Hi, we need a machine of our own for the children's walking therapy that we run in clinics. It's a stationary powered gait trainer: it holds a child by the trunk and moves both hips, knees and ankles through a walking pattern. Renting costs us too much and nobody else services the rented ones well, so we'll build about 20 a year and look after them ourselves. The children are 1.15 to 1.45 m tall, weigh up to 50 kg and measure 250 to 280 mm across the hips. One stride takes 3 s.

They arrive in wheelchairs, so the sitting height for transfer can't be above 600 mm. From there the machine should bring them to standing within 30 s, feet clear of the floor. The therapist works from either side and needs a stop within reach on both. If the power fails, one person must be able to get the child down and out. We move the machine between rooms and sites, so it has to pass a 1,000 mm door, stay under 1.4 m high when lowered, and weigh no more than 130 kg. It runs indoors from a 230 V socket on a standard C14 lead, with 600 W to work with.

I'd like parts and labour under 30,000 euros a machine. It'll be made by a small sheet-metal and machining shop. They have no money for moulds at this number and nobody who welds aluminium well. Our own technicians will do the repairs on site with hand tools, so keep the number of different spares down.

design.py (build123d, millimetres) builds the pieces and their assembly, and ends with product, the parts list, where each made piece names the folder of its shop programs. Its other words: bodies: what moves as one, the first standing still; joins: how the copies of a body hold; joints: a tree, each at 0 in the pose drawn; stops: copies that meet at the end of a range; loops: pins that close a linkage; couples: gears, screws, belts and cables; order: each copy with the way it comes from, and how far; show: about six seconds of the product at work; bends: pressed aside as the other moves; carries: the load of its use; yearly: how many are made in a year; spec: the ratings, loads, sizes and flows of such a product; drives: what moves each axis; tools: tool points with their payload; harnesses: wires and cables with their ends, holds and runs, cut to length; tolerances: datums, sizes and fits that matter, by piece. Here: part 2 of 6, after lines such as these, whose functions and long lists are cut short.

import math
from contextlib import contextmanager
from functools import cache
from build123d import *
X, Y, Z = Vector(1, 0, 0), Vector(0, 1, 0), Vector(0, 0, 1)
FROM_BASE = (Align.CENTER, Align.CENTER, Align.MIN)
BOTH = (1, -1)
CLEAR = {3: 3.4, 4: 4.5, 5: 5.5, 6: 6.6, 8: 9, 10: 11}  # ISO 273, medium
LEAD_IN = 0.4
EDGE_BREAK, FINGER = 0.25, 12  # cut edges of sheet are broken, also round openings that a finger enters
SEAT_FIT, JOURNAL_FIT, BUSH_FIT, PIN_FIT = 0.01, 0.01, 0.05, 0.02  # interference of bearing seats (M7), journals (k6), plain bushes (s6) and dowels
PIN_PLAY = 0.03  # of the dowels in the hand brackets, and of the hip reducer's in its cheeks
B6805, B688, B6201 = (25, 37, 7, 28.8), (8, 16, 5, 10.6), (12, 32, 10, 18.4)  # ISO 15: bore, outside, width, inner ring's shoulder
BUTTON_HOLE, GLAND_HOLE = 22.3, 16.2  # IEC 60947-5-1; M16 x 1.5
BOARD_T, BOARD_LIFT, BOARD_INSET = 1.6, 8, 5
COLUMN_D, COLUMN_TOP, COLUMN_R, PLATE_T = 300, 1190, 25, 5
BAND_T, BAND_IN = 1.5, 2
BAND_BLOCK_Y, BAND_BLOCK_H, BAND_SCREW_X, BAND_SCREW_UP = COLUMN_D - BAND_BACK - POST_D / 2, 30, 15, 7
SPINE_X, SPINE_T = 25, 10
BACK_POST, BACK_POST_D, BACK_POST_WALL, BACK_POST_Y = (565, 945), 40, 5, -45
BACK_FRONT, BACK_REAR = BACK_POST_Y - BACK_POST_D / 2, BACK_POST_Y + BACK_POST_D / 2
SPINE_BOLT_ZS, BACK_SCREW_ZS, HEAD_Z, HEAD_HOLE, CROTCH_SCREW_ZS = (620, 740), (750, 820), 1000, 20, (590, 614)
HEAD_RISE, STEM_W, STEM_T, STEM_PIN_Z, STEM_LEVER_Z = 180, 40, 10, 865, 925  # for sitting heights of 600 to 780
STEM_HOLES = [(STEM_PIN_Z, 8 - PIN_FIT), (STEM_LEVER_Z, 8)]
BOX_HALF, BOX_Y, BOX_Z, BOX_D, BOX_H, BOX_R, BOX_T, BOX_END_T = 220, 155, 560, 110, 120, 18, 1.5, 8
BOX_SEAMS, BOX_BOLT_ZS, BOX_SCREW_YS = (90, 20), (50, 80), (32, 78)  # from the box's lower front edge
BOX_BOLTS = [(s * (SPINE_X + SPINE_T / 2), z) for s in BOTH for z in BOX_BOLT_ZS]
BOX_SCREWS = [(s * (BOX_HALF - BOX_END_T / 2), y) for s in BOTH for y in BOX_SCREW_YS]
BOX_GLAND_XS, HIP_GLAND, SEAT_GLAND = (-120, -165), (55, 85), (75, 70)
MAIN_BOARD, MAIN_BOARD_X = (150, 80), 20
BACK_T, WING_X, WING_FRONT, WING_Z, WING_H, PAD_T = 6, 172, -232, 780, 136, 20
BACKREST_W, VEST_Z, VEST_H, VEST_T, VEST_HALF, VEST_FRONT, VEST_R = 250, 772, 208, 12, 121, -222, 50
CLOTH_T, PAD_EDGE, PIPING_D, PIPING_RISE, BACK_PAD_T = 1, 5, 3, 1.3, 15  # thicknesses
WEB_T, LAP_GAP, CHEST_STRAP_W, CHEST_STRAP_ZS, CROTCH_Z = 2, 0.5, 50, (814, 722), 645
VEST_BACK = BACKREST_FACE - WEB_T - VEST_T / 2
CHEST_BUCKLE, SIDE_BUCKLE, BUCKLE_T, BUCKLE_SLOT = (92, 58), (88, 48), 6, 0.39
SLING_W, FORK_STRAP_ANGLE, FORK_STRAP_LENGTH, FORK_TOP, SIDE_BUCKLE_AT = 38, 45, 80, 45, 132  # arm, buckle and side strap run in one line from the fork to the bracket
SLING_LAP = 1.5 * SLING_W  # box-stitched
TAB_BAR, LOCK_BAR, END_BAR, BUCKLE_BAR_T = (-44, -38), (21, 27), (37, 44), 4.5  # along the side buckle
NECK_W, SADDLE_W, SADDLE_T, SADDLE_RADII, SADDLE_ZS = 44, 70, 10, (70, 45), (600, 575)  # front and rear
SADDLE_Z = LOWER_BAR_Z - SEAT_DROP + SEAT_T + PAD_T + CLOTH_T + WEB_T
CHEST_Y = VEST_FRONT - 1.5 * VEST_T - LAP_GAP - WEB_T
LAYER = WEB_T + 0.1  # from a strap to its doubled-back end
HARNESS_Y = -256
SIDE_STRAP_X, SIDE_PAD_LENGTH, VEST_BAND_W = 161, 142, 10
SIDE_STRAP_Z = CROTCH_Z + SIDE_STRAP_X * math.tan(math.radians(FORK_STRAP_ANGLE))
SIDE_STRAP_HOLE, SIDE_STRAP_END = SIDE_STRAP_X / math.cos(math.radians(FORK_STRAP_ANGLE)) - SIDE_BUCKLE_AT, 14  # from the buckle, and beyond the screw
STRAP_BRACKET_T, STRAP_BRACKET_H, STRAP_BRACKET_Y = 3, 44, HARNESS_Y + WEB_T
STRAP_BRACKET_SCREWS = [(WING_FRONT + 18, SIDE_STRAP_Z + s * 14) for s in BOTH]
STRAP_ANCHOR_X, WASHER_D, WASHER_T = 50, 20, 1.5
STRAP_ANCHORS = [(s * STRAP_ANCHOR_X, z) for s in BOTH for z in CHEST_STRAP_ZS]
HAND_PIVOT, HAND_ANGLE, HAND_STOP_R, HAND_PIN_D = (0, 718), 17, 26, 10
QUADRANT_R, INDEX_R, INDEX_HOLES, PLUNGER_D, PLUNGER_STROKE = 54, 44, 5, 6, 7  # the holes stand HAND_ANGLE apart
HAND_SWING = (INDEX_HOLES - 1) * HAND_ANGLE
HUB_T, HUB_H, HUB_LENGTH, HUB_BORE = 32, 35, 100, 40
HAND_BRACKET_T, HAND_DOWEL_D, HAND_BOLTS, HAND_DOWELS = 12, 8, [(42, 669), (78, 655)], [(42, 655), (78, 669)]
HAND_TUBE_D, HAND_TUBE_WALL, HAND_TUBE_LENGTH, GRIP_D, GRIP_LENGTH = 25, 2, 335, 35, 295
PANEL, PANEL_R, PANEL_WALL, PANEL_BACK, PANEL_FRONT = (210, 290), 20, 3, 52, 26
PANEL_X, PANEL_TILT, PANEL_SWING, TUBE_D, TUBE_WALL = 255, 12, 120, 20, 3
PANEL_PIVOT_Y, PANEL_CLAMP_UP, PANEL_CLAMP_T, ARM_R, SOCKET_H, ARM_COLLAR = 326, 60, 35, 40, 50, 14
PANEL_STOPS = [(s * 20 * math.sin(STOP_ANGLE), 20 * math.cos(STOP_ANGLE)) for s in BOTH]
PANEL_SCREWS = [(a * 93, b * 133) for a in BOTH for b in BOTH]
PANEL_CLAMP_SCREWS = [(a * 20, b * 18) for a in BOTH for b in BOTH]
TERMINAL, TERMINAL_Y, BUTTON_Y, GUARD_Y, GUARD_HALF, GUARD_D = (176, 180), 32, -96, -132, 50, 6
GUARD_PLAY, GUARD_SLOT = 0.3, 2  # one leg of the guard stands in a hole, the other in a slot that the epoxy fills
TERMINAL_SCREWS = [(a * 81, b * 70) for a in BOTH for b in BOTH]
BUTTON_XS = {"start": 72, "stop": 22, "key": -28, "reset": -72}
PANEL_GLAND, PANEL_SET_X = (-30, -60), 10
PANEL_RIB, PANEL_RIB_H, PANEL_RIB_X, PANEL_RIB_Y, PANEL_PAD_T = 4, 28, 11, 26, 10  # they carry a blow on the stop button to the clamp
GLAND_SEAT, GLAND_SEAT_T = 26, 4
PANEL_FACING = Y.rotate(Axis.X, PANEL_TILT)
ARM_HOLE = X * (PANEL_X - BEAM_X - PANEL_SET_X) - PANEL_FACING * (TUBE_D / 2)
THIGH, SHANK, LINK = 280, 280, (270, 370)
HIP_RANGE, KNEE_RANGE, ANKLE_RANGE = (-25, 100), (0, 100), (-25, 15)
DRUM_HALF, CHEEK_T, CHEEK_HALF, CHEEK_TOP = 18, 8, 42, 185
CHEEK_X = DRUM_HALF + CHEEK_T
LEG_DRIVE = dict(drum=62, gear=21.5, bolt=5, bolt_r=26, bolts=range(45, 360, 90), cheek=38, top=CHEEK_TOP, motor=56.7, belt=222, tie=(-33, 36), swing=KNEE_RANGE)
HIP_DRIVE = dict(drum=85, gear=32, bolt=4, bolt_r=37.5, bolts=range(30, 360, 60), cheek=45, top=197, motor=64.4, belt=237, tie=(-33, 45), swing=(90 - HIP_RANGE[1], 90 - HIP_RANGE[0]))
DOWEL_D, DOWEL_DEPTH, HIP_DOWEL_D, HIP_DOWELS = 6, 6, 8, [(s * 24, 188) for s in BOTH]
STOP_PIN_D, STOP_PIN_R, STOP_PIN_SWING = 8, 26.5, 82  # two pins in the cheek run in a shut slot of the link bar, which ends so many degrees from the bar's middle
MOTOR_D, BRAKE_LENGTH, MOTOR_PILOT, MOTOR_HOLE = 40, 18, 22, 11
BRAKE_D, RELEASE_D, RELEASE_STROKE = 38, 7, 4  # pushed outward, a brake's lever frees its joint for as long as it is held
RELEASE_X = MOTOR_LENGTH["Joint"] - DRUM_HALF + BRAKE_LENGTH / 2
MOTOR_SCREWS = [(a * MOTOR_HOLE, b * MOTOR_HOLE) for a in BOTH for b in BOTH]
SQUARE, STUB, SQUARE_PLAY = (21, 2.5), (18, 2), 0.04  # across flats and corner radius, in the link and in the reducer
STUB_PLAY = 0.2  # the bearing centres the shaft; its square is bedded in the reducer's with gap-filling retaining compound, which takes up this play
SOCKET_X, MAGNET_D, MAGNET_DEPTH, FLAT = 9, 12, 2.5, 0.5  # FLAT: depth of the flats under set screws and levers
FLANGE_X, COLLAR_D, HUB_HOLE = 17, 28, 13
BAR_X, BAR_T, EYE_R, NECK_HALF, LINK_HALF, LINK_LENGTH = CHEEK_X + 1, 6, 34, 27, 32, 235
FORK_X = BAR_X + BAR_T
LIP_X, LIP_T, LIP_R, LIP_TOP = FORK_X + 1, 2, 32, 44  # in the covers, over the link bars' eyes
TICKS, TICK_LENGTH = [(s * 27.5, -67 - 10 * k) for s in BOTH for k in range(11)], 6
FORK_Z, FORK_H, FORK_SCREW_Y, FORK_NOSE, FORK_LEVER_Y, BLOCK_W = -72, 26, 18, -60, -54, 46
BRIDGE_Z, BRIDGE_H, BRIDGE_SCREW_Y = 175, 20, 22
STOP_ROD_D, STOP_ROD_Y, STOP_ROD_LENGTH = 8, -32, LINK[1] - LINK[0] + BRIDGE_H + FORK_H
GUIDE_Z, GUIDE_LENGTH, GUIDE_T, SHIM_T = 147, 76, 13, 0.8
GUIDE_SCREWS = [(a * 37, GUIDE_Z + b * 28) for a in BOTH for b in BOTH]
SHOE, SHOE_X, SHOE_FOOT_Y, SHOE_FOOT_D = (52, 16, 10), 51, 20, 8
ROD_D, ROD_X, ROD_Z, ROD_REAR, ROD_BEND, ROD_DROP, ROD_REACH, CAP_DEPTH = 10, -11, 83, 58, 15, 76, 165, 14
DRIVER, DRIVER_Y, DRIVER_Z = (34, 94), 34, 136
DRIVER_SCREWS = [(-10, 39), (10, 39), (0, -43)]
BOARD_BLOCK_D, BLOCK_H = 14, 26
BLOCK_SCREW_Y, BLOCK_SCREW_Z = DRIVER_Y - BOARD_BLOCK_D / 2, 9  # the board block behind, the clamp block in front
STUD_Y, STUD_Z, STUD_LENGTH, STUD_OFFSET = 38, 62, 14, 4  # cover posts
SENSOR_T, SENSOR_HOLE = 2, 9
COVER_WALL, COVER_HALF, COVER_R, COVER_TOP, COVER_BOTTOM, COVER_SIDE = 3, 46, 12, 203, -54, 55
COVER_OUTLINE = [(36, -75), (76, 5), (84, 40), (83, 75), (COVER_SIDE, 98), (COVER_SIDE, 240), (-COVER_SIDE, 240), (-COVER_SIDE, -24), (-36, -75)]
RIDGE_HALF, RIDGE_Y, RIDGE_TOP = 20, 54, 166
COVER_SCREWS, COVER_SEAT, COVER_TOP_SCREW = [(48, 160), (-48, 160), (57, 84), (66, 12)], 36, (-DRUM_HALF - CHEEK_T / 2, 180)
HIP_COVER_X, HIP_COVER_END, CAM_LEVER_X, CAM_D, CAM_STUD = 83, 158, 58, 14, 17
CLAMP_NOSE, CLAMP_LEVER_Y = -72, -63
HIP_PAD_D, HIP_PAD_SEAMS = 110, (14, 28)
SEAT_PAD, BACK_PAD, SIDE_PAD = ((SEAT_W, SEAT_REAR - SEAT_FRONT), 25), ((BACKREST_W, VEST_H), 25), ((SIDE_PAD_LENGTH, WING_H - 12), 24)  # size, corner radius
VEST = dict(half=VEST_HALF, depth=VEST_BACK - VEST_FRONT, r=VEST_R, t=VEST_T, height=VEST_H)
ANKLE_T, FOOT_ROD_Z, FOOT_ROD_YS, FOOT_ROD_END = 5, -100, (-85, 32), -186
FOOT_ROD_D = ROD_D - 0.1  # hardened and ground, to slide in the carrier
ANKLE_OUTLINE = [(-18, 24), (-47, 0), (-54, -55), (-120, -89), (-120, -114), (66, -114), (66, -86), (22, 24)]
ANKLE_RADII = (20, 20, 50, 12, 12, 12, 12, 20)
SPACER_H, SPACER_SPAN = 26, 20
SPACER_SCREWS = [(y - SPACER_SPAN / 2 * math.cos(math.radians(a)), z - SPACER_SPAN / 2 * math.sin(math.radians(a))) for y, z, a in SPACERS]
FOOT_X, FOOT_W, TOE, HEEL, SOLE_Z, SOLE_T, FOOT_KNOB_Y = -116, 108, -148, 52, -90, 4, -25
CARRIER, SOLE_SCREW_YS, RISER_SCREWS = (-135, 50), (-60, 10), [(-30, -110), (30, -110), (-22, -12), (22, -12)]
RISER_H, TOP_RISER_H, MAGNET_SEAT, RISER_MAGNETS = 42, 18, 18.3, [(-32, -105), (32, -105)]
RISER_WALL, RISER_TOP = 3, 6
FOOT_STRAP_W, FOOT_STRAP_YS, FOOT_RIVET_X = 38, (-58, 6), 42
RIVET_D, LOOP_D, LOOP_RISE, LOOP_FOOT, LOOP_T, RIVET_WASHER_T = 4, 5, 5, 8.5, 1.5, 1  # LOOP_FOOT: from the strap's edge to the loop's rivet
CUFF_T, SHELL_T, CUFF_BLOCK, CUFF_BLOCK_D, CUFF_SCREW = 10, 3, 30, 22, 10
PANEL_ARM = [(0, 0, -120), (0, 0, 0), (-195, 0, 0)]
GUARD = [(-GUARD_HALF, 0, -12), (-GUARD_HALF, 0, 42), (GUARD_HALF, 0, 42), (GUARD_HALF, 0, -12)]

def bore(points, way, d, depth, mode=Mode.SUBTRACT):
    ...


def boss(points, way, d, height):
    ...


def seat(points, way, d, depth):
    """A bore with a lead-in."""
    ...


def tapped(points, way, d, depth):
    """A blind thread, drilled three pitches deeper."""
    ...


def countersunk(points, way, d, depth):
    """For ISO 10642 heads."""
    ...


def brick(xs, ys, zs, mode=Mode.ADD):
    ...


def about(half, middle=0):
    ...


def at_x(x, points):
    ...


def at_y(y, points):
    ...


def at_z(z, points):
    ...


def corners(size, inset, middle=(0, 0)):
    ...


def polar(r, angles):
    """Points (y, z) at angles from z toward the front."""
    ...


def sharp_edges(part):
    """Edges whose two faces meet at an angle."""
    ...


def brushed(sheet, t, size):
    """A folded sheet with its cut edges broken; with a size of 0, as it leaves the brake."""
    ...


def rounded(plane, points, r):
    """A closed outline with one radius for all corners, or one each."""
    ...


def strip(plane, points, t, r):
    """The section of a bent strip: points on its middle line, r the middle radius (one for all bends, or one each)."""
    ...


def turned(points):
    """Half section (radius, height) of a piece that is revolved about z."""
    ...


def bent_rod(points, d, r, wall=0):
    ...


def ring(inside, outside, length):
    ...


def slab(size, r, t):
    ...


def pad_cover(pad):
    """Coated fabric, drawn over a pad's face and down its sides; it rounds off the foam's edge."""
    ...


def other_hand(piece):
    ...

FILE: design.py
def make_box_pan(edge=EDGE_BREAK):
    """The controller box has its origin at its lower front edge."""
    m = BOX_T / 2
    with BuildPart() as pan:
        extrude(strip(Plane.YZ, [(m, BOX_SEAMS[0]), (m, m), (BOX_D - m, m), (BOX_D - m, BOX_SEAMS[1])], BOX_T, 1.5 * BOX_T), BOX_HALF, both=True)
        bore(at_y(0, BOX_BOLTS), Y, CLEAR[5], BOX_T)
        bore(at_y(0, [SEAT_GLAND]), Y, GLAND_HOLE, BOX_T)
        bore(at_z(0, BOX_SCREWS), Z, CLEAR[4], BOX_T)
        bore([(x, BOX_D / 2, 0) for x in BOX_GLAND_XS], Z, GLAND_HOLE, BOX_T)
        bore(at_z(0, corners(MAIN_BOARD, BOARD_INSET, (MAIN_BOARD_X, BOX_D / 2))), Z, CLEAR[3], BOX_T)
    return brushed(pan.part, BOX_T, edge)


def make_box_lid(edge=EDGE_BREAK):
    m = BOX_T / 2
    with BuildPart() as lid:
        extrude(strip(Plane.YZ, [(m, BOX_SEAMS[0] + 1), (m, BOX_H - m), (BOX_D - m, BOX_H - m), (BOX_D - m, BOX_SEAMS[1] + 1)], BOX_T, BOX_R + m), BOX_HALF, both=True)
        bore(at_z(BOX_H, BOX_SCREWS), -Z, CLEAR[4], BOX_T)
    return brushed(lid.part, BOX_T, edge)


def make_box_end():
    with BuildPart() as end:
        with BuildSketch(Plane.YZ) as face:
            with Locations((BOX_D / 2, BOX_H / 2)):
                Rectangle(BOX_D - 2 * BOX_T - 0.6, BOX_H - 2 * BOX_T)
            fillet(face.vertices().group_by(Axis.Y)[-1], BOX_R + 1)
            fillet(face.vertices().group_by(Axis.Y)[0], 4)
        extrude(amount=BOX_END_T / 2, both=True)
        bore(at_x(-BOX_END_T / 2, [HIP_GLAND]), X, GLAND_HOLE, BOX_END_T)
        tapped([(0, y, BOX_T) for y in BOX_SCREW_YS], Z, 4, 10)
        tapped([(0, y, BOX_H - BOX_T) for y in BOX_SCREW_YS], -Z, 4, 10)
    return end.part


# Trunk support and hand bars

def make_back_post():
    with BuildPart() as post:
        with BuildSketch(Plane.XY.offset(BACK_POST[0])):
            Rectangle(2 * SPINE_X, BACK_POST_D)
            Rectangle(2 * (SPINE_X - BACK_POST_WALL), BACK_POST_D - 2 * BACK_POST_WALL, mode=Mode.SUBTRACT)
        extrude(amount=BACK_POST[1] - BACK_POST[0])
        bore([(-SPINE_X, 0, z) for z in SPINE_BOLT_ZS], X, 5, 2 * SPINE_X)
        bore([(0, -BACK_POST_D / 2, z) for z in BACK_SCREW_ZS + CROTCH_SCREW_ZS], Y, 5, BACK_POST_WALL)
        for z, d in STEM_HOLES:
            bore([(0, BACK_POST_D / 2, z)], -Y, d, BACK_POST_D)
    return post.part


def make_headrest_stem():
    """Slides on the post's back, along the pin and the clamp lever's stud."""
    low = STEM_PIN_Z - HEAD_RISE
    bottom, top = low - 18, HEAD_Z + HEAD_HOLE + 15
    with BuildPart() as stem:
        with BuildSketch(Plane.XZ):
            with Locations((0, (bottom + top) / 2)):
                RectangleRounded(STEM_W, top - bottom, 8)
            with Locations((0, (low + STEM_LEVER_Z) / 2)):
                SlotCenterToCenter(STEM_LEVER_Z - low - 0.5, 8.5, rotation=90, mode=Mode.SUBTRACT)
        extrude(amount=-STEM_T)
        bore([(0, 0, z) for z in about(HEAD_HOLE, HEAD_Z)], Y, CLEAR[6], STEM_T)
    return stem.part


def make_back_plate(edge=EDGE_BREAK):
    """Origin on the post's front. Its wings carry the side pads and the front of the sling."""
    x, y, front = WING_X + BACK_T / 2, -BACK_T / 2, WING_FRONT - BACK_FRONT
    with BuildPart() as plate:
        extrude(strip(Plane.XY, [(-x, front), (-x, y), (x, y), (x, front)], BACK_T, 2 * BACK_T), WING_H / 2, both=True)
        fillet(plate.edges().filter_by(Axis.X).group_by(Axis.Y)[0], 30)
        countersunk([(0, -BACK_T, z - WING_Z) for z in BACK_SCREW_ZS], Y, 5, BACK_T)
        bore([(k, 0, z - WING_Z) for k, z in STRAP_ANCHORS], -Y, CLEAR[5], BACK_T)
        for s in BOTH:
            bore([(s * (WING_X + BACK_T), k - BACK_FRONT, z - WING_Z) for k, z in STRAP_BRACKET_SCREWS], X * -s, 5, BACK_T)
    return brushed(plate.part, BACK_T, edge)


def make_backrest():
    with BuildPart() as rest:
        add(slab(*BACK_PAD, BACK_PAD_T))
        bore([(x, z - VEST_Z, 0) for x, z in STRAP_ANCHORS], Z, WASHER_D, BACK_PAD_T)
    return rest.part


def make_backrest_cover():
    with BuildPart() as cover:
        add(pad_cover(slab(*BACK_PAD, BACK_PAD_T)))
        bore([(x, z - VEST_Z, BACK_PAD_T) for x, z in STRAP_ANCHORS], Z, WASHER_D, CLOTH_T)
    return cover.part


def make_side_pad():
    return slab(*SIDE_PAD, PAD_T)


def make_side_cover():
    return pad_cover(make_side_pad())


def wrap_path(pad, out=0, short=0):
    """Once round, overlapping in front, so far outside the pad's middle. Origin in the middle of the back wall."""
    half, depth, r, t = (pad[k] for k in ("half", "depth", "r", "t"))
    x, inner, outer, end = half + out, -depth - out, -depth - t - LAP_GAP - out, half - r + t / 4
    return [(end, inner), (-x, inner), (-x, out), (x, out), (x, outer), (short - end, outer)]


def wrap(pad):
    with BuildPart() as part:
        extrude(strip(Plane.XY, wrap_path(pad, short=2), pad["t"] - 2 * CLOTH_T, pad["r"]), pad["height"] / 2, both=True)
    return part.part


def facing(pad):
    """One strip of coated fabric, folded round the pad's outer end, covers both its faces."""
    out = (pad["t"] - CLOTH_T) / 2
    radii = (pad["r"] + out,) * 4 + (2, 2) + (pad["r"] - out,) * 4
    with BuildPart() as part:
        extrude(strip(Plane.XY, wrap_path(pad, out) + wrap_path(pad, -out)[::-1], CLOTH_T, radii), pad["height"] / 2, both=True)
    return part.part


def over_anchors(layer):
    """The chest straps' screw heads lie sunk in the vest's back."""
    with BuildPart() as vest:
        add(layer)
        bore([(x, VEST_T / 2, z - VEST_Z) for x, z in STRAP_ANCHORS], -Y, WASHER_D + 1, VEST_T - CLOTH_T)
    return vest.part


def make_vest():
    return over_anchors(wrap(VEST))


def make_vest_facing():
    return over_anchors(facing(VEST))


def make_chest_strap():
    """Once round the vest; each end is looped through the buckle, with enough to spare for a chest of 800."""
    out, y = (VEST_T + WEB_T) / 2, CHEST_Y + WEB_T / 2 - VEST_BACK
    slot, over = BUCKLE_SLOT * CHEST_BUCKLE[0], y - BUCKLE_T - WEB_T
    side, step = VEST_HALF + out, CHEST_BUCKLE[0] / 2 + 1
    half = [(side + LAYER, y + VEST_R + 20), (side + LAYER, y - LAYER), (step + 6, y - LAYER), (step, over), (slot, over), (slot, y), (side, y), (side, out)]
    radii = (VEST_R + out + LAYER, 3, 3, 3, 3, VEST_R + out, VEST_R + out)
    with BuildPart() as strap:
        extrude(strip(Plane.XY, half + [(-a, b) for a, b in half[::-1]], WEB_T, radii + radii[::-1]), CHEST_STRAP_W / 2, both=True)
        bore([(x, VEST_T / 2, 0) for x in about(STRAP_ANCHOR_X)], Y, CLEAR[5], WEB_T)
    return strap.part


def make_strap_bracket():
    """Origin at the height of the side strap's screw."""
    x, y = WING_X + BACK_T + STRAP_BRACKET_T / 2, STRAP_BRACKET_Y + STRAP_BRACKET_T / 2
    path = [(SIDE_STRAP_X - WASHER_D / 2, y), (x, y), (x, STRAP_BRACKET_SCREWS[0][0] + 10)]
    with BuildPart() as bracket:
        extrude(strip(Plane.XY, path, STRAP_BRACKET_T, 1.5 * STRAP_BRACKET_T), STRAP_BRACKET_H / 2, both=True)
        fillet(bracket.edges().filter_by(Axis.Y).group_by(Axis.X)[0] + bracket.edges().filter_by(Axis.X).group_by(Axis.Y)[-1], 8)
        bore([(SIDE_STRAP_X, STRAP_BRACKET_Y, 0)], Y, CLEAR[5], STRAP_BRACKET_T)
        bore([(WING_X + BACK_T, k, z - SIDE_STRAP_Z) for k, z in STRAP_BRACKET_SCREWS], X, CLEAR[5], STRAP_BRACKET_T)
    return bracket.part


def make_side_strap():
    """Origin as for its buckle. It runs from its screw through the ladder lock, and its tail draws the sling tight."""
    low = WEB_T / 2
    turn, tail, fold, loop = LOCK_BAR[0] - low, low + LAYER, SIDE_STRAP_HOLE - WASHER_D / 2 - 3, WEB_T + BUCKLE_BAR_T
    path = [(SIDE_STRAP_HOLE + SIDE_STRAP_END, low), (turn, low), (turn, low + loop), (LOCK_BAR[1] + 2, low + loop), (END_BAR[0] - 2, tail),
            (fold, tail), (fold, tail + loop), (fold - 8, tail + loop), (fold - 18, tail + LAYER), (END_BAR[1] + 1, tail + LAYER)]
    with BuildPart() as strap:
        extrude(strip(Plane.XZ, path, WEB_T, 3), SLING_W / 2, both=True)
        bore([(SIDE_STRAP_HOLE, 0, 0)], Z, CLEAR[5], WEB_T)
    return strap.part


def make_strap_doubler():
    """Stitched behind the side strap, round its screw."""
    end = SIDE_STRAP_HOLE + SIDE_STRAP_END
    with BuildPart() as doubler:
        brick((end - SLING_LAP, end), about(SLING_W / 2), (-WEB_T, 0))
        bore([(SIDE_STRAP_HOLE, 0, 0)], -Z, CLEAR[5], WEB_T)
    return doubler.part


def sling_section(front_z, rear_z, t, inset=0):
    """Under the pelvis, from the fork to the back post, so far inside the webbing's middle."""
    front, rear, low = HARNESS_Y - WEB_T / 2 + inset, BACK_FRONT - WEB_T / 2 - inset, SADDLE_Z + inset
    path = [(front, front_z), (front, low), (rear, low), (rear, rear_z)]
    return strip(Plane.YZ, [(y, z - CROTCH_Z) for y, z in path], t, tuple(r - inset for r in SADDLE_RADII))


def make_saddle_pad():
    with BuildPart() as pad:
        extrude(sling_section(*SADDLE_ZS, SADDLE_T, (WEB_T + SADDLE_T) / 2), SADDLE_W / 2, both=True)
    return pad.part


def make_crotch_strap():
    """Origin at the height of its fork."""
    slope, rise = math.tan(math.radians(FORK_STRAP_ANGLE)), SLING_W / 2 / math.cos(math.radians(FORK_STRAP_ANGLE))
    end = [tuple(Vector(FORK_STRAP_LENGTH, y).rotate(Axis.Z, FORK_STRAP_ANGLE))[:2] for y in about(SLING_W / 2)]
    waist = SADDLE_ZS[0] - CROTCH_Z
    half = [(SADDLE_W / 2, waist), (NECK_W / 2, waist + 15), (NECK_W / 2, NECK_W / 2 * slope - rise), *end, ((FORK_TOP - rise) / slope, FORK_TOP)]
    with BuildPart() as strap:
        extrude(sling_section(SADDLE_ZS[0], CROTCH_SCREW_ZS[1] + 15, WEB_T), SADDLE_W / 2, both=True)
        with BuildSketch(Plane.XZ.offset(-HARNESS_Y)):
            Polygon(*half, *[(-x, z) for x, z in half[::-1]], align=None)
        extrude(amount=WEB_T)
        bore([(0, BACK_FRONT, z - CROTCH_Z) for z in CROTCH_SCREW_ZS], -Y, CLEAR[5], WEB_T)
    return strap.part


def make_buckle_tab():
    """Origin as for its buckle. It is looped round the buckle's bar, and the crotch strap's arm is stitched between its two ends."""
    arm, turn = FORK_STRAP_LENGTH - SIDE_BUCKLE_AT, TAB_BAR[1] + WEB_T / 2
    half = [(arm - SLING_LAP, WEB_T), (arm + 1.5, WEB_T), *[(x, (WEB_T + BUCKLE_BAR_T) / 2) for x in (TAB_BAR[0], turn)]]
    path = [(x, WEB_T / 2 + s * z) for s in BOTH for x, z in half[::s]]
    with BuildPart() as tab:
        extrude(strip(Plane.XZ, path, WEB_T, 3), SLING_W / 2, both=True)
    return tab.part


def make_hip_pad():
    with BuildPart() as pad:
        Cylinder(HIP_PAD_D / 2, PAD_T, align=FROM_BASE)
    return pad.part


def make_hip_pad_cover():
    return pad_cover(plain_pin(HIP_PAD_D, 0, 2 * PAD_T))


def make_hand_bracket():
    """Origin on the pivot. The hub's pin runs in the curved slot, and its plunger drops into the row of holes. Two dowels carry the load into the hip block."""
    outline = [(-QUADRANT_R, 2), (-10, -24), (26, -72), (88, -72), (88, -38), (40, 0), (18, QUADRANT_R), (-QUADRANT_R, QUADRANT_R)]
    on_face = lambda points: [(HAND_BRACKET_T / 2, y - HAND_PIVOT[0], z - HAND_PIVOT[1]) for y, z in points]
    with BuildPart() as bracket:
        extrude(rounded(Plane.YZ, outline, (8, 20, 10, 6, 10, 30, 20, INDEX_R)), HAND_BRACKET_T / 2, both=True)
        with BuildSketch(Plane.YZ):
            with BuildLine(mode=Mode.PRIVATE) as swing:
                CenterArc((0, 0), HAND_STOP_R, 180 - HAND_ANGLE - HAND_SWING, HAND_SWING)
            SlotArc(swing.edge(), HAND_PIN_D + 0.05)
            Circle(4.1)
        extrude(amount=HAND_BRACKET_T, both=True, mode=Mode.SUBTRACT)
        bore(at_x(-HAND_BRACKET_T / 2, polar(INDEX_R, [90 - (k + 1) * HAND_ANGLE for k in range(INDEX_HOLES)])), X, PLUNGER_D + 0.1, HAND_BRACKET_T)
        bore(on_face(HAND_BOLTS), -X, CLEAR[8], HAND_BRACKET_T)
        seat(on_face(HAND_DOWELS), -X, HAND_DOWEL_D + PIN_PLAY, HAND_BRACKET_T)
    return bracket.part


def make_hand_hub():
    with BuildPart() as hub:
        with BuildSketch(Plane.YZ):
            Circle(HUB_H / 2)
            Rectangle(HUB_LENGTH, HUB_H, align=(Align.MAX, Align.CENTER))
        extrude(amount=HUB_T / 2, both=True)
        bore([(HUB_T / 2, 0, 0)], -X, 8, HUB_T)
        bore([(HUB_T / 2, -HAND_STOP_R, 0)], -X, HAND_PIN_D + 0.1, HUB_T)
        bore([(HUB_T / 2, -INDEX_R, 0)], -X, 12, HUB_T)  # M12 x 1.5
        bore([(0, -HUB_LENGTH, 0)], Y, HAND_TUBE_D, HUB_BORE)
        with Locations(Plane((0, HUB_BORE - HUB_LENGTH, 0), z_dir=Y)):
            Cone(HAND_TUBE_D / 2, 0, 0.3 * HAND_TUBE_D, align=FROM_BASE, mode=Mode.SUBTRACT)
        bore([(0, 15 - HUB_LENGTH, HUB_H / 2)], -Z, 5, HUB_H / 2)
    return hub.part


def make_hand_tube():
    return ring(HAND_TUBE_D - 2 * HAND_TUBE_WALL, HAND_TUBE_D, HAND_TUBE_LENGTH)


# Panel: z toward the operator

def make_panel_socket():
    """Origin on the arm's axis."""
    front = COLUMN_D - BAND_IN - PANEL_PIVOT_Y
    with BuildPart() as socket:
        brick(about(24.5), (front, 22), about(SOCKET_H / 2))
        seat([(0, 0, SOCKET_H / 2)], -Z, TUBE_D + 0.2, SOCKET_H)
        tapped(at_z(SOCKET_H / 2, PANEL_STOPS), -Z, 6, 12.5)
        bore([(x, front, BAND_SCREW_UP) for x in about(BAND_SCREW_X)], Y, CLEAR[5], 22 - front)
        bore([(0, 22, -BAND_SCREW_UP)], -Y, 6, 20)
    return socket.part


def make_panel_arm():
    with BuildPart() as arm:
        add(bent_rod(PANEL_ARM, TUBE_D, ARM_R, TUBE_WALL))
        bore([ARM_HOLE], PANEL_FACING, 6.2, TUBE_D / 2)  # one of the clamp's screws keys into it
    return arm.part


def make_panel_clamp():
    with BuildPart() as clamp:
        Box(60, 50, PANEL_CLAMP_T)
        bore([(-30, 0, 0)], X, TUBE_D, 60)
        bore([(x, 0, -PANEL_CLAMP_T / 2) for x in about(PANEL_SET_X)], Z, 6, PANEL_CLAMP_T / 2)
        tapped(at_z(PANEL_CLAMP_T / 2, PANEL_CLAMP_SCREWS), -Z, 5, 11)
    return clamp.part


def panel_tub(depth):
    """Open at z = 0, closed at z = depth."""
    way = math.copysign(1, depth)
    with BuildPart() as tub:
        for inset, mode in ((0, Mode.ADD), (PANEL_WALL, Mode.SUBTRACT)):
            with BuildPart(mode=mode) as block:
                with BuildSketch():
                    RectangleRounded(PANEL[0] - 2 * inset, PANEL[1] - 2 * inset, PANEL_R - inset)
                extrude(amount=depth - way * inset)
                chamfer(block.edges().group_by(Axis.Z)[-1 if way > 0 else 0], 5 - inset / 2)
        boss(at_z(0, PANEL_SCREWS), Z * way, 13, abs(depth) - 2)
    return tub.part


def lengthwise(piece):
    """With its long side along x, as it lies on the printer's bed."""
    with BuildPart() as part:
        add(piece.transformed(rotate=(0, 0, -90)))
    return part.part


def make_panel_back():
    with BuildPart() as back:
        add(panel_tub(-PANEL_BACK))
        with BuildSketch(Plane.XY.offset(PANEL_WALL - PANEL_BACK)):
            with GridLocations(2 * PANEL_RIB_X, 0, 2, 1):
                Rectangle(PANEL_RIB, PANEL[1] - 2 * PANEL_WALL)
            with Locations((0, PANEL_CLAMP_UP)), GridLocations(0, 2 * PANEL_RIB_Y, 1, 2):
                Rectangle(PANEL[0] - 2 * PANEL_WALL, PANEL_RIB)
        extrude(amount=PANEL_RIB_H - PANEL_WALL)
        brick(about(32), about(PANEL_RIB_Y, PANEL_CLAMP_UP), (-PANEL_BACK, PANEL_PAD_T - PANEL_BACK))
        bore(at_z(-PANEL_BACK, PANEL_SCREWS), Z, 7.6, PANEL_BACK - COVER_SEAT)
        bore(at_z(-PANEL_BACK, PANEL_SCREWS), Z, 4, PANEL_BACK)
        bore([(x, y + PANEL_CLAMP_UP, -PANEL_BACK) for x, y in PANEL_CLAMP_SCREWS], Z, CLEAR[5], PANEL_PAD_T)
        boss(at_z(-PANEL_BACK, [PANEL_GLAND]), Z, GLAND_SEAT, GLAND_SEAT_T)
        bore(at_z(-PANEL_BACK, [PANEL_GLAND]), Z, GLAND_HOLE + 0.3, GLAND_SEAT_T)
    return lengthwise(back.part)


def make_panel_front():
    guard = [(x, GUARD_Y, PANEL_FRONT) for x in about(GUARD_HALF)]
    with BuildPart() as front:
        add(panel_tub(PANEL_FRONT))
        brick(about(TERMINAL[0] / 2 - 12.5), about(TERMINAL[1] / 2 - 7.5, TERMINAL_Y), (0, PANEL_FRONT), Mode.SUBTRACT)
        bore([(x, y + TERMINAL_Y, PANEL_FRONT) for x, y in TERMINAL_SCREWS], -Z, CLEAR[4], PANEL_WALL)
        bore([(x, BUTTON_Y, PANEL_FRONT) for x in BUTTON_XS.values()], -Z, BUTTON_HOLE + 0.2, PANEL_WALL)
        bore(at_z(0, PANEL_SCREWS), Z, 2.8, 12)
        boss(guard, -Z, 2 * GUARD_D + GUARD_SLOT, 15)
        bore(guard[:1], -Z, GUARD_D + GUARD_PLAY, -GUARD[0][2])
        with BuildSketch(Plane(guard[1])):
            SlotCenterToCenter(GUARD_SLOT, GUARD_D + GUARD_PLAY)
        extrude(amount=GUARD[0][2], mode=Mode.SUBTRACT)
    return lengthwise(front.part)


def make_button_guard():
    return bent_rod(GUARD, GUARD_D, 2 * GUARD_D)


# Joint drive

def block_screws(*ways):
    return [(s * BLOCK_SCREW_Y, z) for s in ways for z in about(BLOCK_SCREW_Z, ROD_Z)]


def drum_screws(drive):
    return polar(drive["bolt_r"], drive["bolts"])


def stop_pins(drive):
    return polar(STOP_PIN_R, (drive["swing"][0] + STOP_PIN_SWING, drive["swing"][1] - STOP_PIN_SWING))


def cheek(drive, window=True):
    """Its inner face lies at x = 0. The bore takes the reducer's spigot, and the bearing up against that. Pin holes stand on both sides, for either leg."""
    r, top = drive["cheek"], drive["top"]
    with BuildPart() as plate:
        with BuildSketch(Plane.YZ):
            Circle(r)
            Polygon((r, 0), (CHEEK_HALF, 44), (CHEEK_HALF, top), (-CHEEK_HALF, top), (-CHEEK_HALF, 44), (-r, 0), align=None)
            if window:
                with Locations((0, 132)):
                    RectangleRounded(48, 54, 10, mode=Mode.SUBTRACT)
        extrude(amount=CHEEK_T)
        seat([(CHEEK_T, 0, 0)], -X, B6805[1] - SEAT_FIT, CHEEK_T)
        seat([(CHEEK_T, 0, -drive["bolt_r"])], -X, DOWEL_D + (PIN_PLAY if drive is HIP_DRIVE else -PIN_FIT), CHEEK_T)
        seat([(CHEEK_T, s * y, z) for y, z in stop_pins(drive) for s in BOTH], -X, STOP_PIN_D - PIN_FIT, CHEEK_T)
        countersunk(at_x(CHEEK_T, drum_screws(drive)), -X, drive["bolt"], CHEEK_T)
        countersunk([(CHEEK_T, y, BRIDGE_Z) for y in about(BRIDGE_SCREW_Y)], -X, 6, CHEEK_T)
        countersunk(at_x(CHEEK_T, block_screws(*BOTH)), -X, 4, CHEEK_T)
        if drive is HIP_DRIVE:
            seat(at_x(CHEEK_T, HIP_DOWELS), -X, HIP_DOWEL_D, CHEEK_T)
        else:
            bore(at_x(0, GUIDE_SCREWS), X, 4, CHEEK_T)
        bore([(0, y, STUD_Z) for y in about(STUD_Y)], X, 3, CHEEK_T)
        bore([(0, y, drive["tie"][1]) for y in about(drive["tie"][0])], X, 5.1, CHEEK_T)
    return plate.part


def make_outer_cheek(drive=LEG_DRIVE):
    with BuildPart() as plate:
        add(cheek(drive))
        with BuildSketch(Plane.YZ):
            with Locations((0, drive["motor"])):
                Circle(MOTOR_D / 2 + 1.5)
                with Locations((0, 22)):
                    SlotOverall(26, 14, rotation=90)  # way for the sensor's lead
        extrude(amount=CHEEK_T, mode=Mode.SUBTRACT)
    return plate.part

def make_inner_cheek(drive=LEG_DRIVE):
    """The motor slides in its slots to tension the belt. At the hip it has no window, and so shuts the belt in."""
    with BuildPart() as plate:
        add(cheek(drive, window=drive is LEG_DRIVE))
        with BuildSketch(Plane.YZ), Locations((0, drive["motor"])):
            SlotCenterToCenter(2, MOTOR_PILOT + 0.1, rotation=90)
            with Locations(*MOTOR_SCREWS):
                SlotCenterToCenter(2, CLEAR[3], rotation=90)
        extrude(amount=CHEEK_T, mode=Mode.SUBTRACT)
        for s in BOTH if drive is LEG_DRIVE else ():
            tapped([(CHEEK_T / 2, s * CHEEK_HALF, COVER_TOP_SCREW[1])], Y * -s, 3, 7)
    return plate.part


def make_hip_outer_cheek():
    return make_outer_cheek(HIP_DRIVE)


def make_hip_inner_cheek():
    return make_inner_cheek(HIP_DRIVE)


def square(plane, play=0, size=SQUARE):
    with BuildSketch(plane) as section:
        RectangleRounded(size[0] - play, size[0] - play, size[1])
    return section.sketch


def make_joint_shaft():
    """z is the distance from the leg's plane."""
    r = (B6805[0] + JOURNAL_FIT) / 2
    with BuildPart() as shaft:
        revolve(turned([(0, FLANGE_X), (r - LEAD_IN, FLANGE_X), (r, FLANGE_X + LEAD_IN), (r, CHEEK_X), (COLLAR_D / 2, CHEEK_X), (COLLAR_D / 2, BAR_X), (0, BAR_X)]), Axis.Z)
        extrude(square(Plane.XY.offset(SOCKET_X), STUB_PLAY, STUB), FLANGE_X - SOCKET_X)
        extrude(square(Plane.XY.offset(BAR_X), SQUARE_PLAY), BAR_T)
        bore([(0, 0, FORK_X)], -Z, MAGNET_D + 0.1, MAGNET_DEPTH)
    return shaft.part


def make_idle_hub():
    r, start = (B6805[0] + JOURNAL_FIT) / 2, CHEEK_X - B6805[2]
    with BuildPart() as hub:
        revolve(turned([(0, start), (r - LEAD_IN, start), (r, start + LEAD_IN), (r, CHEEK_X), (COLLAR_D / 2, CHEEK_X), (COLLAR_D / 2, BAR_X), (0, BAR_X)]), Axis.Z)
        extrude(square(Plane.XY.offset(BAR_X), SQUARE_PLAY), BAR_T)
        seat([(0, 0, start)], Z, B688[1] - SEAT_FIT, B688[2])
        bore([(0, 0, start)], Z, HUB_HOLE, FORK_X)
    return hub.part


def make_link_bar():
    """Its inner face lies at x = 0. The slot in its eye ends the joint's swing, the prongs pass the next motor, and the scale shows the link's length."""
    half = [(NECK_HALF, 0), (NECK_HALF, -45), (LINK_HALF, -58), (LINK_HALF, 2 - LINK_LENGTH), (LINK_HALF - 1, -LINK_LENGTH)]
    motor = LEG_DRIVE["motor"] - LINK[0]
    with BuildPart() as bar:
        with BuildSketch(Plane.YZ):
            Circle(EYE_R)
            Polygon(*half[::-1], *[(-y, z) for y, z in half], align=None)
            with BuildLine(mode=Mode.PRIVATE) as swing:
                CenterArc((0, 0), STOP_PIN_R, 90 - STOP_PIN_SWING, 2 * STOP_PIN_SWING)
            SlotArc(swing.edge(), STOP_PIN_D + 0.2, mode=Mode.SUBTRACT)
            with Locations((0, motor - 20)):
                SlotCenterToCenter(40, MOTOR_D + 4, rotation=90, mode=Mode.SUBTRACT)
                SlotCenterToCenter(96, 18, rotation=90, mode=Mode.SUBTRACT)
        extrude(amount=BAR_T)
        extrude(square(Plane.YZ), BAR_T, mode=Mode.SUBTRACT)
        countersunk([(BAR_T, y, FORK_Z) for y in about(FORK_SCREW_Y)], -X, 5, BAR_T)
        with Locations(*at_x(BAR_T, TICKS)):
            Box(0.6, TICK_LENGTH, 0.3, mode=Mode.SUBTRACT)
    return bar.part


def make_fork_block():
    half = [(BLOCK_W / 2, FORK_NOSE), (BLOCK_W / 2, -LINK_HALF - 6), (BAR_X, -LINK_HALF + 2), (BAR_X, 25)]
    with BuildPart() as block:
        extrude(rounded(Plane.XY, half + [(-x, y) for x, y in half[::-1]], (2, 7, 2, 2, 2, 2, 7, 2)), FORK_H / 2, both=True)
        with BuildSketch():
            with Locations((8, -5)):
                RectangleRounded(25, 18, 4.5)  # way for the cable
        extrude(amount=FORK_H, both=True, mode=Mode.SUBTRACT)
        bore([(0, STOP_ROD_Y, FORK_H / 2)], -Z, STOP_ROD_D + 0.2, FORK_H)
        bore([(0, FORK_NOSE, 0)], Y, 4, STOP_ROD_Y - FORK_NOSE)  # a screw pins the stop rod
        bore([(0, FORK_NOSE, 0)], Y, CLEAR[4], 14)
        bore([(ROD_X, FORK_NOSE, 0)], Y, ROD_D + 0.2, LINK_HALF - FORK_NOSE)
        bore([(-BLOCK_W / 2, FORK_LEVER_Y, 0)], X, 6, BLOCK_W / 2 + ROD_X)
        for s in BOTH:
            tapped([(s * BAR_X, y, 0) for y in about(FORK_SCREW_Y)], X * -s, 5, 12)
    return block.part


def make_bridge():
    with BuildPart() as bridge:
        brick(about(DRUM_HALF), (-CHEEK_HALF, DRIVER_Y), about(BRIDGE_H / 2))
        with BuildSketch():
            with Locations((0, -5)):
                RectangleRounded(29, 20, 4.5)
        extrude(amount=BRIDGE_H, both=True, mode=Mode.SUBTRACT)
        bore([(0, STOP_ROD_Y, BRIDGE_H / 2)], -Z, STOP_ROD_D + 0.2, BRIDGE_H)
        bore([(0, -CHEEK_HALF, 0)], Y, 6, CHEEK_HALF + STOP_ROD_Y)
        for s in BOTH:
            tapped([(s * DRUM_HALF, y, 0) for y in about(BRIDGE_SCREW_Y)], X * -s, 6, 10)
        tapped([(x, DRIVER_Y, 0) for x, _ in DRIVER_SCREWS[:2]], -Y, 3, 6)
    return bridge.part


def make_board_block():
    """Carries the driver's lower end, and the cuff rod on either side."""
    with BuildPart() as block:
        Box(2 * DRUM_HALF, BOARD_BLOCK_D, BLOCK_H)
        bore([(x, BOARD_BLOCK_D / 2, 0) for x in about(ROD_X)], -Y, ROD_D + 0.2, BOARD_BLOCK_D)
        bore([(0, BOARD_BLOCK_D / 2, DRIVER_Z + DRIVER_SCREWS[2][1] - ROD_Z)], -Y, 3, BOARD_BLOCK_D)
        for s in BOTH:
            tapped([(s * DRUM_HALF, 0, z) for z in about(BLOCK_SCREW_Z)], X * -s, 4, 9.5)
    return block.part


def make_slide_guide():
    with BuildPart() as guide:
        brick((0, GUIDE_T), about(CHEEK_HALF), about(GUIDE_LENGTH / 2))
        brick((0, FORK_X - CHEEK_X - SHIM_T + 0.1), about(LINK_HALF + 0.15), about(GUIDE_LENGTH), Mode.SUBTRACT)
        bore([(0, y, z - GUIDE_Z) for y, z in GUIDE_SCREWS], X, CLEAR[4], GUIDE_T)
        bore([(0, 0, BRIDGE_Z - GUIDE_Z)], X, 6, GUIDE_T)
        bore([(0, y, BRIDGE_Z - GUIDE_Z) for y in about(SHOE_FOOT_Y)], X, SHOE_FOOT_D + 0.2, GUIDE_T)
        with BuildSketch(Plane.YZ), Locations((0, -18)):
            RectangleRounded(44, 22, 8)
        extrude(amount=GUIDE_T, mode=Mode.SUBTRACT)
    return guide.part


def make_clamp_shoe():
    """The cam lever pushes on its back, at x = 0. Its feet reach through the guide and press both sides of the link bar, whatever the length."""
    with BuildPart() as shoe:
        with BuildSketch(Plane.YZ):
            RectangleRounded(*SHOE[:2], 3)
        extrude(amount=-SHOE[2])
        boss([(0, y, 0) for y in about(SHOE_FOOT_Y)], -X, SHOE_FOOT_D, SHOE_X - FORK_X)
        bore([(0, 0, 0)], -X, CLEAR[6], SHOE[2])
    return shoe.part


def make_slide_shim():
    """Lies between cheek and link bar, so that the lever clamps through solid material."""
    with BuildPart() as shim:
        brick((0, SHIM_T), about(CHEEK_HALF), about(GUIDE_LENGTH / 2))
        bore([(0, y, z - GUIDE_Z) for y, z in GUIDE_SCREWS], X, CLEAR[4], SHIM_T)
    return shim.part


def make_stop_rod():
    """Origin on the cross hole, in the fork block."""
    with BuildPart() as rod:
        boss([(0, 0, FORK_H / 2)], -Z, STOP_ROD_D, STOP_ROD_LENGTH)
        bore([(0, -STOP_ROD_D / 2, 0)], Y, 4.3, STOP_ROD_D)
        tapped([(0, 0, FORK_H / 2 - STOP_ROD_LENGTH)], Z, 5, 11)
    return rod.part


def make_cover_post():
    with BuildPart() as post:
        Box(STUD_LENGTH, 10, 16)
        bore([(-STUD_LENGTH / 2, 0, STUD_OFFSET)], X, CLEAR[3], STUD_LENGTH)
        bore([(0, -5, -STUD_OFFSET)], Y, 3, 10)
    return post.part


def make_sensor_plate():
    half = [(16, -10), (CHEEK_HALF, 44), (CHEEK_HALF, STUD_Z + 6), (27, STUD_Z + 6), (25, 42), (12, 29)]
    with BuildPart() as plate:
        extrude(rounded(Plane.YZ, half + [(-y, z) for y, z in half[::-1]], 3), SENSOR_T / 2, both=True)
        bore([(-SENSOR_T / 2, s * y, z) for s in BOTH for y, z in ((STUD_Y, STUD_Z), (SENSOR_HOLE, 0))], X, CLEAR[3], SENSOR_T)
    return plate.part


def make_clamp_block():
    """Its head stands out through the cover and bears on the cheeks' edges."""
    with BuildPart() as block:
        brick(about(BLOCK_W / 2), (CLAMP_NOSE, -CHEEK_HALF), about(BLOCK_H / 2))
        brick(about(DRUM_HALF), (-CHEEK_HALF, 4 - BLOCK_SCREW_Y), about(BLOCK_H / 2))  # tongue, screwed between the cheeks
        bore([(ROD_X, CLAMP_NOSE, 0)], Y, ROD_D + 0.2, -CLAMP_NOSE)
        bore([(0, STOP_ROD_Y, BLOCK_H / 2)], -Z, 13, BLOCK_H)  # the stop rod's end passes
        bore([(-BLOCK_W / 2, CLAMP_LEVER_Y, 0)], X, 6, BLOCK_W / 2 + ROD_X)
        for s in BOTH:
            tapped([(s * DRUM_HALF, -BLOCK_SCREW_Y, z) for z in about(BLOCK_SCREW_Z)], X * -s, 4, 9.5)
    return block.part


@cache
def cover_body(inset):
    """The leg cover's skin, or with inset the room under it: side view, front view, rounded edges and the ridge."""
    half, middle = COVER_HALF - inset, COVER_BOTTOM + COVER_HALF
    with BuildPart() as body:
        with BuildSketch(Plane.YZ) as side:
            with Locations((0, middle)):
                Circle(half)
                Rectangle(2 * half, COVER_TOP - inset - middle, align=(Align.CENTER, Align.MIN))
            fillet(side.vertices().group_by(Axis.Y)[-1], 16 - inset)
        extrude(amount=100, both=True)
        with BuildSketch(Plane.XZ) as front:
            Polygon(*COVER_OUTLINE, align=None)
            fillet(front.vertices().filter_by_position(Axis.Y, COVER_BOTTOM, COVER_TOP), 24)
            if inset:
                offset(amount=-inset)
        extrude(amount=100, both=True, mode=Mode.INTERSECT)
        fillet(sharp_edges(body.part), COVER_R - inset)
        with BuildPart() as ridge:
            with BuildSketch(Plane.YZ) as crest:
                with BuildLine():
                    r = RIDGE_Y - inset
                    Polyline((-r, 4), (-r, RIDGE_TOP - 22 - inset), (inset - 36, RIDGE_TOP + 14 - inset), (0, RIDGE_TOP + 14 - inset), (0, 4 - r))
                    RadiusArc((0, 4 - r), (-r, 4), r)
                make_face()
                fillet(crest.vertices().group_by(Axis.X)[0].sort_by(Axis.Y)[-1], 40)
            extrude(amount=RIDGE_HALF - inset, both=True)
            fillet([e for e in ridge.edges() if abs(e.center().X) > 1 and e.center().Y < -30], 7 - inset)
    return body.part


@cache
def cover_half(way):
    """The front (way = -1) or rear shell of the left leg, before the openings at its lower end."""
    with BuildPart() as shell:
        with BuildPart(mode=Mode.PRIVATE) as room:
            add(cover_body(COVER_WALL))
            bore(at_y(-60, COVER_SCREWS), Y, 10, 120)
        add(cover_body(0))
        add(room.part, mode=Mode.SUBTRACT)
        brick(about(100), (0, -way * 100), about(300), Mode.SUBTRACT)
        brick(about(FORK_X + 1), about(60), (CHEEK_TOP - 1, 300), Mode.SUBTRACT)
        bore([(ROD_X, 0, ROD_Z)], Y * way, ROD_D + 1, 60)
        bore([(0, 0, BRIDGE_Z)], X, CAM_D + 1, 100)
        bore([(CHEEK_X + STUD_LENGTH / 2, 0, STUD_Z + way * 2 * STUD_OFFSET)], Y * way, 3.6, 60)
        if way > 0:
            bore(at_y(0, COVER_SCREWS), Y, 2.8, 12)
        else:
            bore(at_y(0, COVER_SCREWS), -Y, 4, 60)
            bore(at_y(-COVER_SEAT, COVER_SCREWS), -Y, 7.6, 20)
            for x, z in COVER_SCREWS[:2]:
                brick((x, 2 * x), (-60, -COVER_SEAT - 3), about(3.8, z), Mode.SUBTRACT)  # these recesses run out through the rounded edge
            bore([(-CHEEK_X - STUD_LENGTH / 2, 0, STUD_Z - 2 * STUD_OFFSET)], -Y, 3.6, 60)
            brick(about(BLOCK_W / 2 + 0.5), (-60, 0), about(BLOCK_H / 2 + 0.5, ROD_Z), Mode.SUBTRACT)
            boss(at_y(-CHEEK_HALF, [COVER_TOP_SCREW]), -Y, 7, 2)
            bore(at_y(0, [COVER_TOP_SCREW]), -Y, 3.6, 60)
            bore([(0, 0, BRIDGE_Z)], -Y, 8, 60)
    return shell.part


def joint_lip(x, middle):
    """It laps the link bar's eye, and keeps fingers from the stop pins and the belt. middle: the centre of the cover's round end."""
    r = COVER_HALF - COVER_WALL / 2
    half = [(LIP_R, 0), (LIP_R, 20), (r, LIP_TOP + 1)]
    with BuildSketch(Plane.YZ.offset(x)) as lip:
        with Locations((0, middle)):
            Circle(r)
            Rectangle(2 * r, LIP_TOP - middle, align=(Align.CENTER, Align.MIN))
        Circle(LIP_R, mode=Mode.SUBTRACT)
        Polygon(*half, *[(-y, z) for y, z in half[::-1]], align=None, mode=Mode.SUBTRACT)
    return lip.sketch


def release_slot(drive):
    with BuildSketch(Plane.XZ) as slot:
        with Locations((RELEASE_X + RELEASE_STROKE / 2, drive["motor"])):
            SlotCenterToCenter(RELEASE_STROKE, RELEASE_D + 1)
    return slot.sketch


@cache
def thigh_cover(way):
    """Open round the knee's drum; the two lobes are the knee caps."""
    with BuildPart() as shell:
        for x in about(LIP_X + LIP_T / 2):
            extrude(joint_lip(x, COVER_BOTTOM + COVER_HALF), LIP_T / 2, both=True)
        brick(about(100), (0, -way * 100), about(100), Mode.SUBTRACT)
        add(cover_half(way))
        brick(about(LIP_X), about(60), (-100, LIP_TOP), Mode.SUBTRACT)
        if way > 0:
            extrude(release_slot(LEG_DRIVE), 60, dir=Y, mode=Mode.SUBTRACT)
    return shell.part


@cache
def shank_cover(way):
    """Slotted for the ankle plates."""
    with BuildPart() as shell:
        add(cover_half(way))
        for s in BOTH:
            brick((s * CHEEK_X, s * FORK_X), about(60), (-100, 26), Mode.SUBTRACT)
    return shell.part


def make_thigh_cover_front_left():
    return thigh_cover(-1)


def make_thigh_cover_rear_left():
    return thigh_cover(1)


def make_thigh_cover_front_right():
    return other_hand(thigh_cover(-1))


def make_thigh_cover_rear_right():
    return other_hand(thigh_cover(1))


def make_shank_cover_front_left():
    return shank_cover(-1)


def make_shank_cover_rear_left():
    return shank_cover(1)


def make_shank_cover_front_right():
    return other_hand(shank_cover(-1))


def make_shank_cover_rear_right():
    return other_hand(shank_cover(1))


def hip_cap(height):
    """Open at x = 0, where it meets the other cap."""
    with BuildPart() as cap:
        for inset, mode in ((0, Mode.ADD), (COVER_WALL, Mode.SUBTRACT)):
            with BuildPart(mode=mode) as body:
                with BuildSketch(Plane.YZ) as side:
                    Circle(COVER_HALF - inset)
                    Rectangle(2 * (COVER_HALF - inset), HIP_COVER_END - inset, align=(Align.CENTER, Align.MIN))
                    fillet(side.vertices().group_by(Axis.Y)[-1], 14 - inset)
                extrude(amount=height - inset)
                fillet(body.edges().group_by(Axis.X)[-1], COVER_R - inset)
        brick((0, LIP_X), about(60), about(61), Mode.SUBTRACT)
        extrude(joint_lip(LIP_X, 0), LIP_T, dir=X)
        brick((0, CHEEK_X + 0.5), about(60), (HIP_COVER_END - 22, HIP_COVER_END), Mode.SUBTRACT)
        bore([(CHEEK_X + STUD_LENGTH / 2, -60, STUD_Z + 2 * STUD_OFFSET)], Y, 3.6, 120)
    return cap.part


def make_hip_cover_outer():
    """Slotted for the brake's lever on both sides, for either leg."""
    with BuildPart() as cap:
        add(hip_cap(HIP_COVER_X))
        extrude(release_slot(HIP_DRIVE), 60, both=True, mode=Mode.SUBTRACT)
    return cap.part


def make_hip_cover_inner():
    return hip_cap(COVER_SIDE)


# Foot and cuffs

def make_ankle_plate():
    x = -ANKLE_T / 2
    with BuildPart() as plate:
        extrude(rounded(Plane.YZ, ANKLE_OUTLINE, ANKLE_RADII), ANKLE_T / 2, both=True)
        extrude(square(Plane.YZ), ANKLE_T, both=True, mode=Mode.SUBTRACT)
        with BuildSketch(Plane.YZ):  # the reducer's dowel runs in this slot and ends the ankle's swing
            with BuildLine(mode=Mode.PRIVATE) as swing:
                CenterArc((0, 0), LEG_DRIVE["bolt_r"], ANKLE_RANGE[0] - 90, ANKLE_RANGE[1] - ANKLE_RANGE[0])
            SlotArc(swing.edge(), DOWEL_D + 0.1)
        extrude(amount=ANKLE_T, both=True, mode=Mode.SUBTRACT)
        bore(at_x(x, SPACER_SCREWS), X, CLEAR[5], ANKLE_T)
        bore([(x, y, FOOT_ROD_Z) for y in FOOT_ROD_YS], X, ROD_D, ANKLE_T)
        bore([(x, FOOT_KNOB_Y, FOOT_ROD_Z)], X, CLEAR[6], ANKLE_T)
    return plate.part


def make_foot_spacer():
    with BuildPart() as spacer:
        with BuildSketch(Plane.YZ):
            SlotCenterToCenter(SPACER_SPAN, SPACER_H)
        extrude(amount=BAR_X, both=True)
        bore([(BAR_X, SPACER_SPAN / 2, 0)], -X, ROD_D, 2 * BAR_X)
        bore([(0, SPACER_SPAN / 2, -SPACER_H / 2)], Z, 6, SPACER_H / 2)
        for s in BOTH:
            tapped([(s * BAR_X, -SPACER_SPAN / 2, 0)], X * -s, 5, 13)
    return spacer.part


def make_foot_rod():
    with BuildPart() as rod:
        Cylinder(FOOT_ROD_D / 2, BAR_X + ANKLE_T - FOOT_ROD_END, align=FROM_BASE)
    return rod.part


def make_foot_carrier():
    """Origin at the height of the rods, under the ankle."""
    top = SOLE_Z - FOOT_ROD_Z
    with BuildPart() as carrier:
        brick(about(15), CARRIER, about(top))
        bore([(-15, y, 0) for y in FOOT_ROD_YS], X, ROD_D, 30)
        bore([(-15, FOOT_KNOB_Y, 0)], X, 6, 30)
        bore([(0, CARRIER[0], 0)], Y, 6, FOOT_ROD_YS[0] - CARRIER[0])
        bore([(0, CARRIER[0], 0)], Y, CLEAR[6], 30)
        bore([(x, CARRIER[0], 5) for x in about(10)], Y, 4, 12)
        tapped([(0, y, top) for y in SOLE_SCREW_YS], -Z, 5, 14)
    return carrier.part


def sole(inset=0):
    with BuildSketch() as outline:
        with Locations((0, TOE + FOOT_W / 2)):
            Circle(FOOT_W / 2 - inset)
            Rectangle(FOOT_W - 2 * inset, HEEL - TOE - FOOT_W / 2 - inset, align=(Align.CENTER, Align.MIN))
        fillet(outline.vertices().group_by(Axis.Y)[-1], 28 - inset)
    return outline.sketch


def rivet_places(width, s):
    """Across a strap: through its fixed end (s = 1), or through its loop's feet."""
    return about(width / 4 if s > 0 else width / 2 + LOOP_FOOT)


def make_footplate():
    with BuildPart() as plate:
        extrude(sole(), SOLE_T)
        extrude(strip(Plane.YZ, [(HEEL - 5, SOLE_T / 2), (HEEL + 13, SOLE_T / 2), (HEEL + 13, 58)], SOLE_T, 2 * SOLE_T), 22, both=True)  # heel stop
        countersunk([(0, y, SOLE_T) for y in SOLE_SCREW_YS], -Z, 5, SOLE_T)
        bore(at_z(0, RISER_SCREWS), Z, 4.2, SOLE_T)
        bore([(s * FOOT_RIVET_X, y + k, 0) for s in BOTH for y in FOOT_STRAP_YS for end in BOTH for k in rivet_places(FOOT_STRAP_W, end)], Z, RIVET_D + 0.1, SOLE_T)  # for either foot
    return plate.part


def make_riser():
    with BuildPart() as riser:
        extrude(sole(), RISER_H)
        extrude(sole(RISER_WALL), RISER_H - RISER_TOP, mode=Mode.SUBTRACT)
        boss(at_z(0, RISER_SCREWS), Z, 10, RISER_H - RISER_TOP)
        bore(at_z(0, RISER_SCREWS), Z, 2.8, 16)
        bore(at_z(RISER_H, RISER_MAGNETS), -Z, MAGNET_SEAT, 3)
    return riser.part


def make_top_riser():
    """Magnets hold the stack; the upper seats take those of a further layer."""
    with BuildPart() as riser:
        extrude(sole(2), TOP_RISER_H)
        extrude(sole(2 + RISER_WALL), TOP_RISER_H - RISER_TOP, mode=Mode.SUBTRACT)
        boss(at_z(0, RISER_MAGNETS + RISER_SCREWS[2:]), Z, 24, TOP_RISER_H - RISER_TOP)
        bore(at_z(0, RISER_MAGNETS), Z, MAGNET_SEAT, 3)
        bore(at_z(TOP_RISER_H, RISER_MAGNETS), -Z, MAGNET_SEAT, 3)
        bore([(0, -70, TOP_RISER_H)], -Z, 6, RISER_TOP)
    return riser.part


def lip_normal(cuff, s):
    return Y.rotate(Axis.Z, -s * cuff["wrap"])


def on_lip(cuff, s, along, over=0):
    """A point (x, y) so far along a lip of the shell, and so far over its outside."""
    out, r = lip_normal(cuff, s), cuff["r"]
    return tuple(Vector(s * (cuff["half"] - r), -r) + out * (r + CUFF_T / 2 + SHELL_T + over) + out.cross(Z) * (s * along))[:2]


def cuff_rivets(cuff, s, end=None):
    """On the shell's outside: for the strap's end on the leg's side (s = 1), for its loop on the other."""
    return [(*on_lip(cuff, s, cuff["rivet"]), z) for z in rivet_places(cuff["strap"], end or s)]


def cuff_shell(cuff):
    """Origin as for the pad in it. Both ends have both pairs of holes, for either leg."""
    r = cuff["r"] + (CUFF_T + SHELL_T) / 2
    corner = -r * math.tan(math.radians(cuff["wrap"] / 2))
    path = [on_lip(cuff, -s, along, -SHELL_T / 2) for s in BOTH for along in (cuff["lip"], corner)[::s]]
    with BuildPart() as shell:
        extrude(strip(Plane.XY, path, SHELL_T, r), cuff["height"] / 2, both=True)
        fillet(shell.edges().filter_by(lambda e: abs(e.length - SHELL_T) < 0.01).group_by(Axis.Y)[0], min(10, cuff["lip"] - cuff["rivet"]))
        countersunk([(0, CUFF_T / 2, z) for z in about(CUFF_SCREW, cuff["offset"])], Y, 4, SHELL_T)
        for s in BOTH:
            bore([p for end in BOTH for p in cuff_rivets(cuff, s, end)], -lip_normal(cuff, s), RIVET_D + 0.1, SHELL_T)
    return shell.part


def strap_corner(cuff):
    """Where the strap turns from the cuff's side to its front: x, y and radius."""
    out = (CUFF_T + WEB_T) / 2
    return cuff["half"] + out + SHELL_T * (cuff["wrap"] == 90), -cuff["depth"] - CUFF_T - LAP_GAP - out, cuff["r"] + out


def closure_path(cuff, out):
    """Where the strap's end lies on the strap."""
    x, front, r = strap_corner(cuff)
    return [(r - x, front - out), *([(x + out, front - out), (x + out, front + r + cuff["side"])] if cuff["side"] else [(x - r, front - out)])]
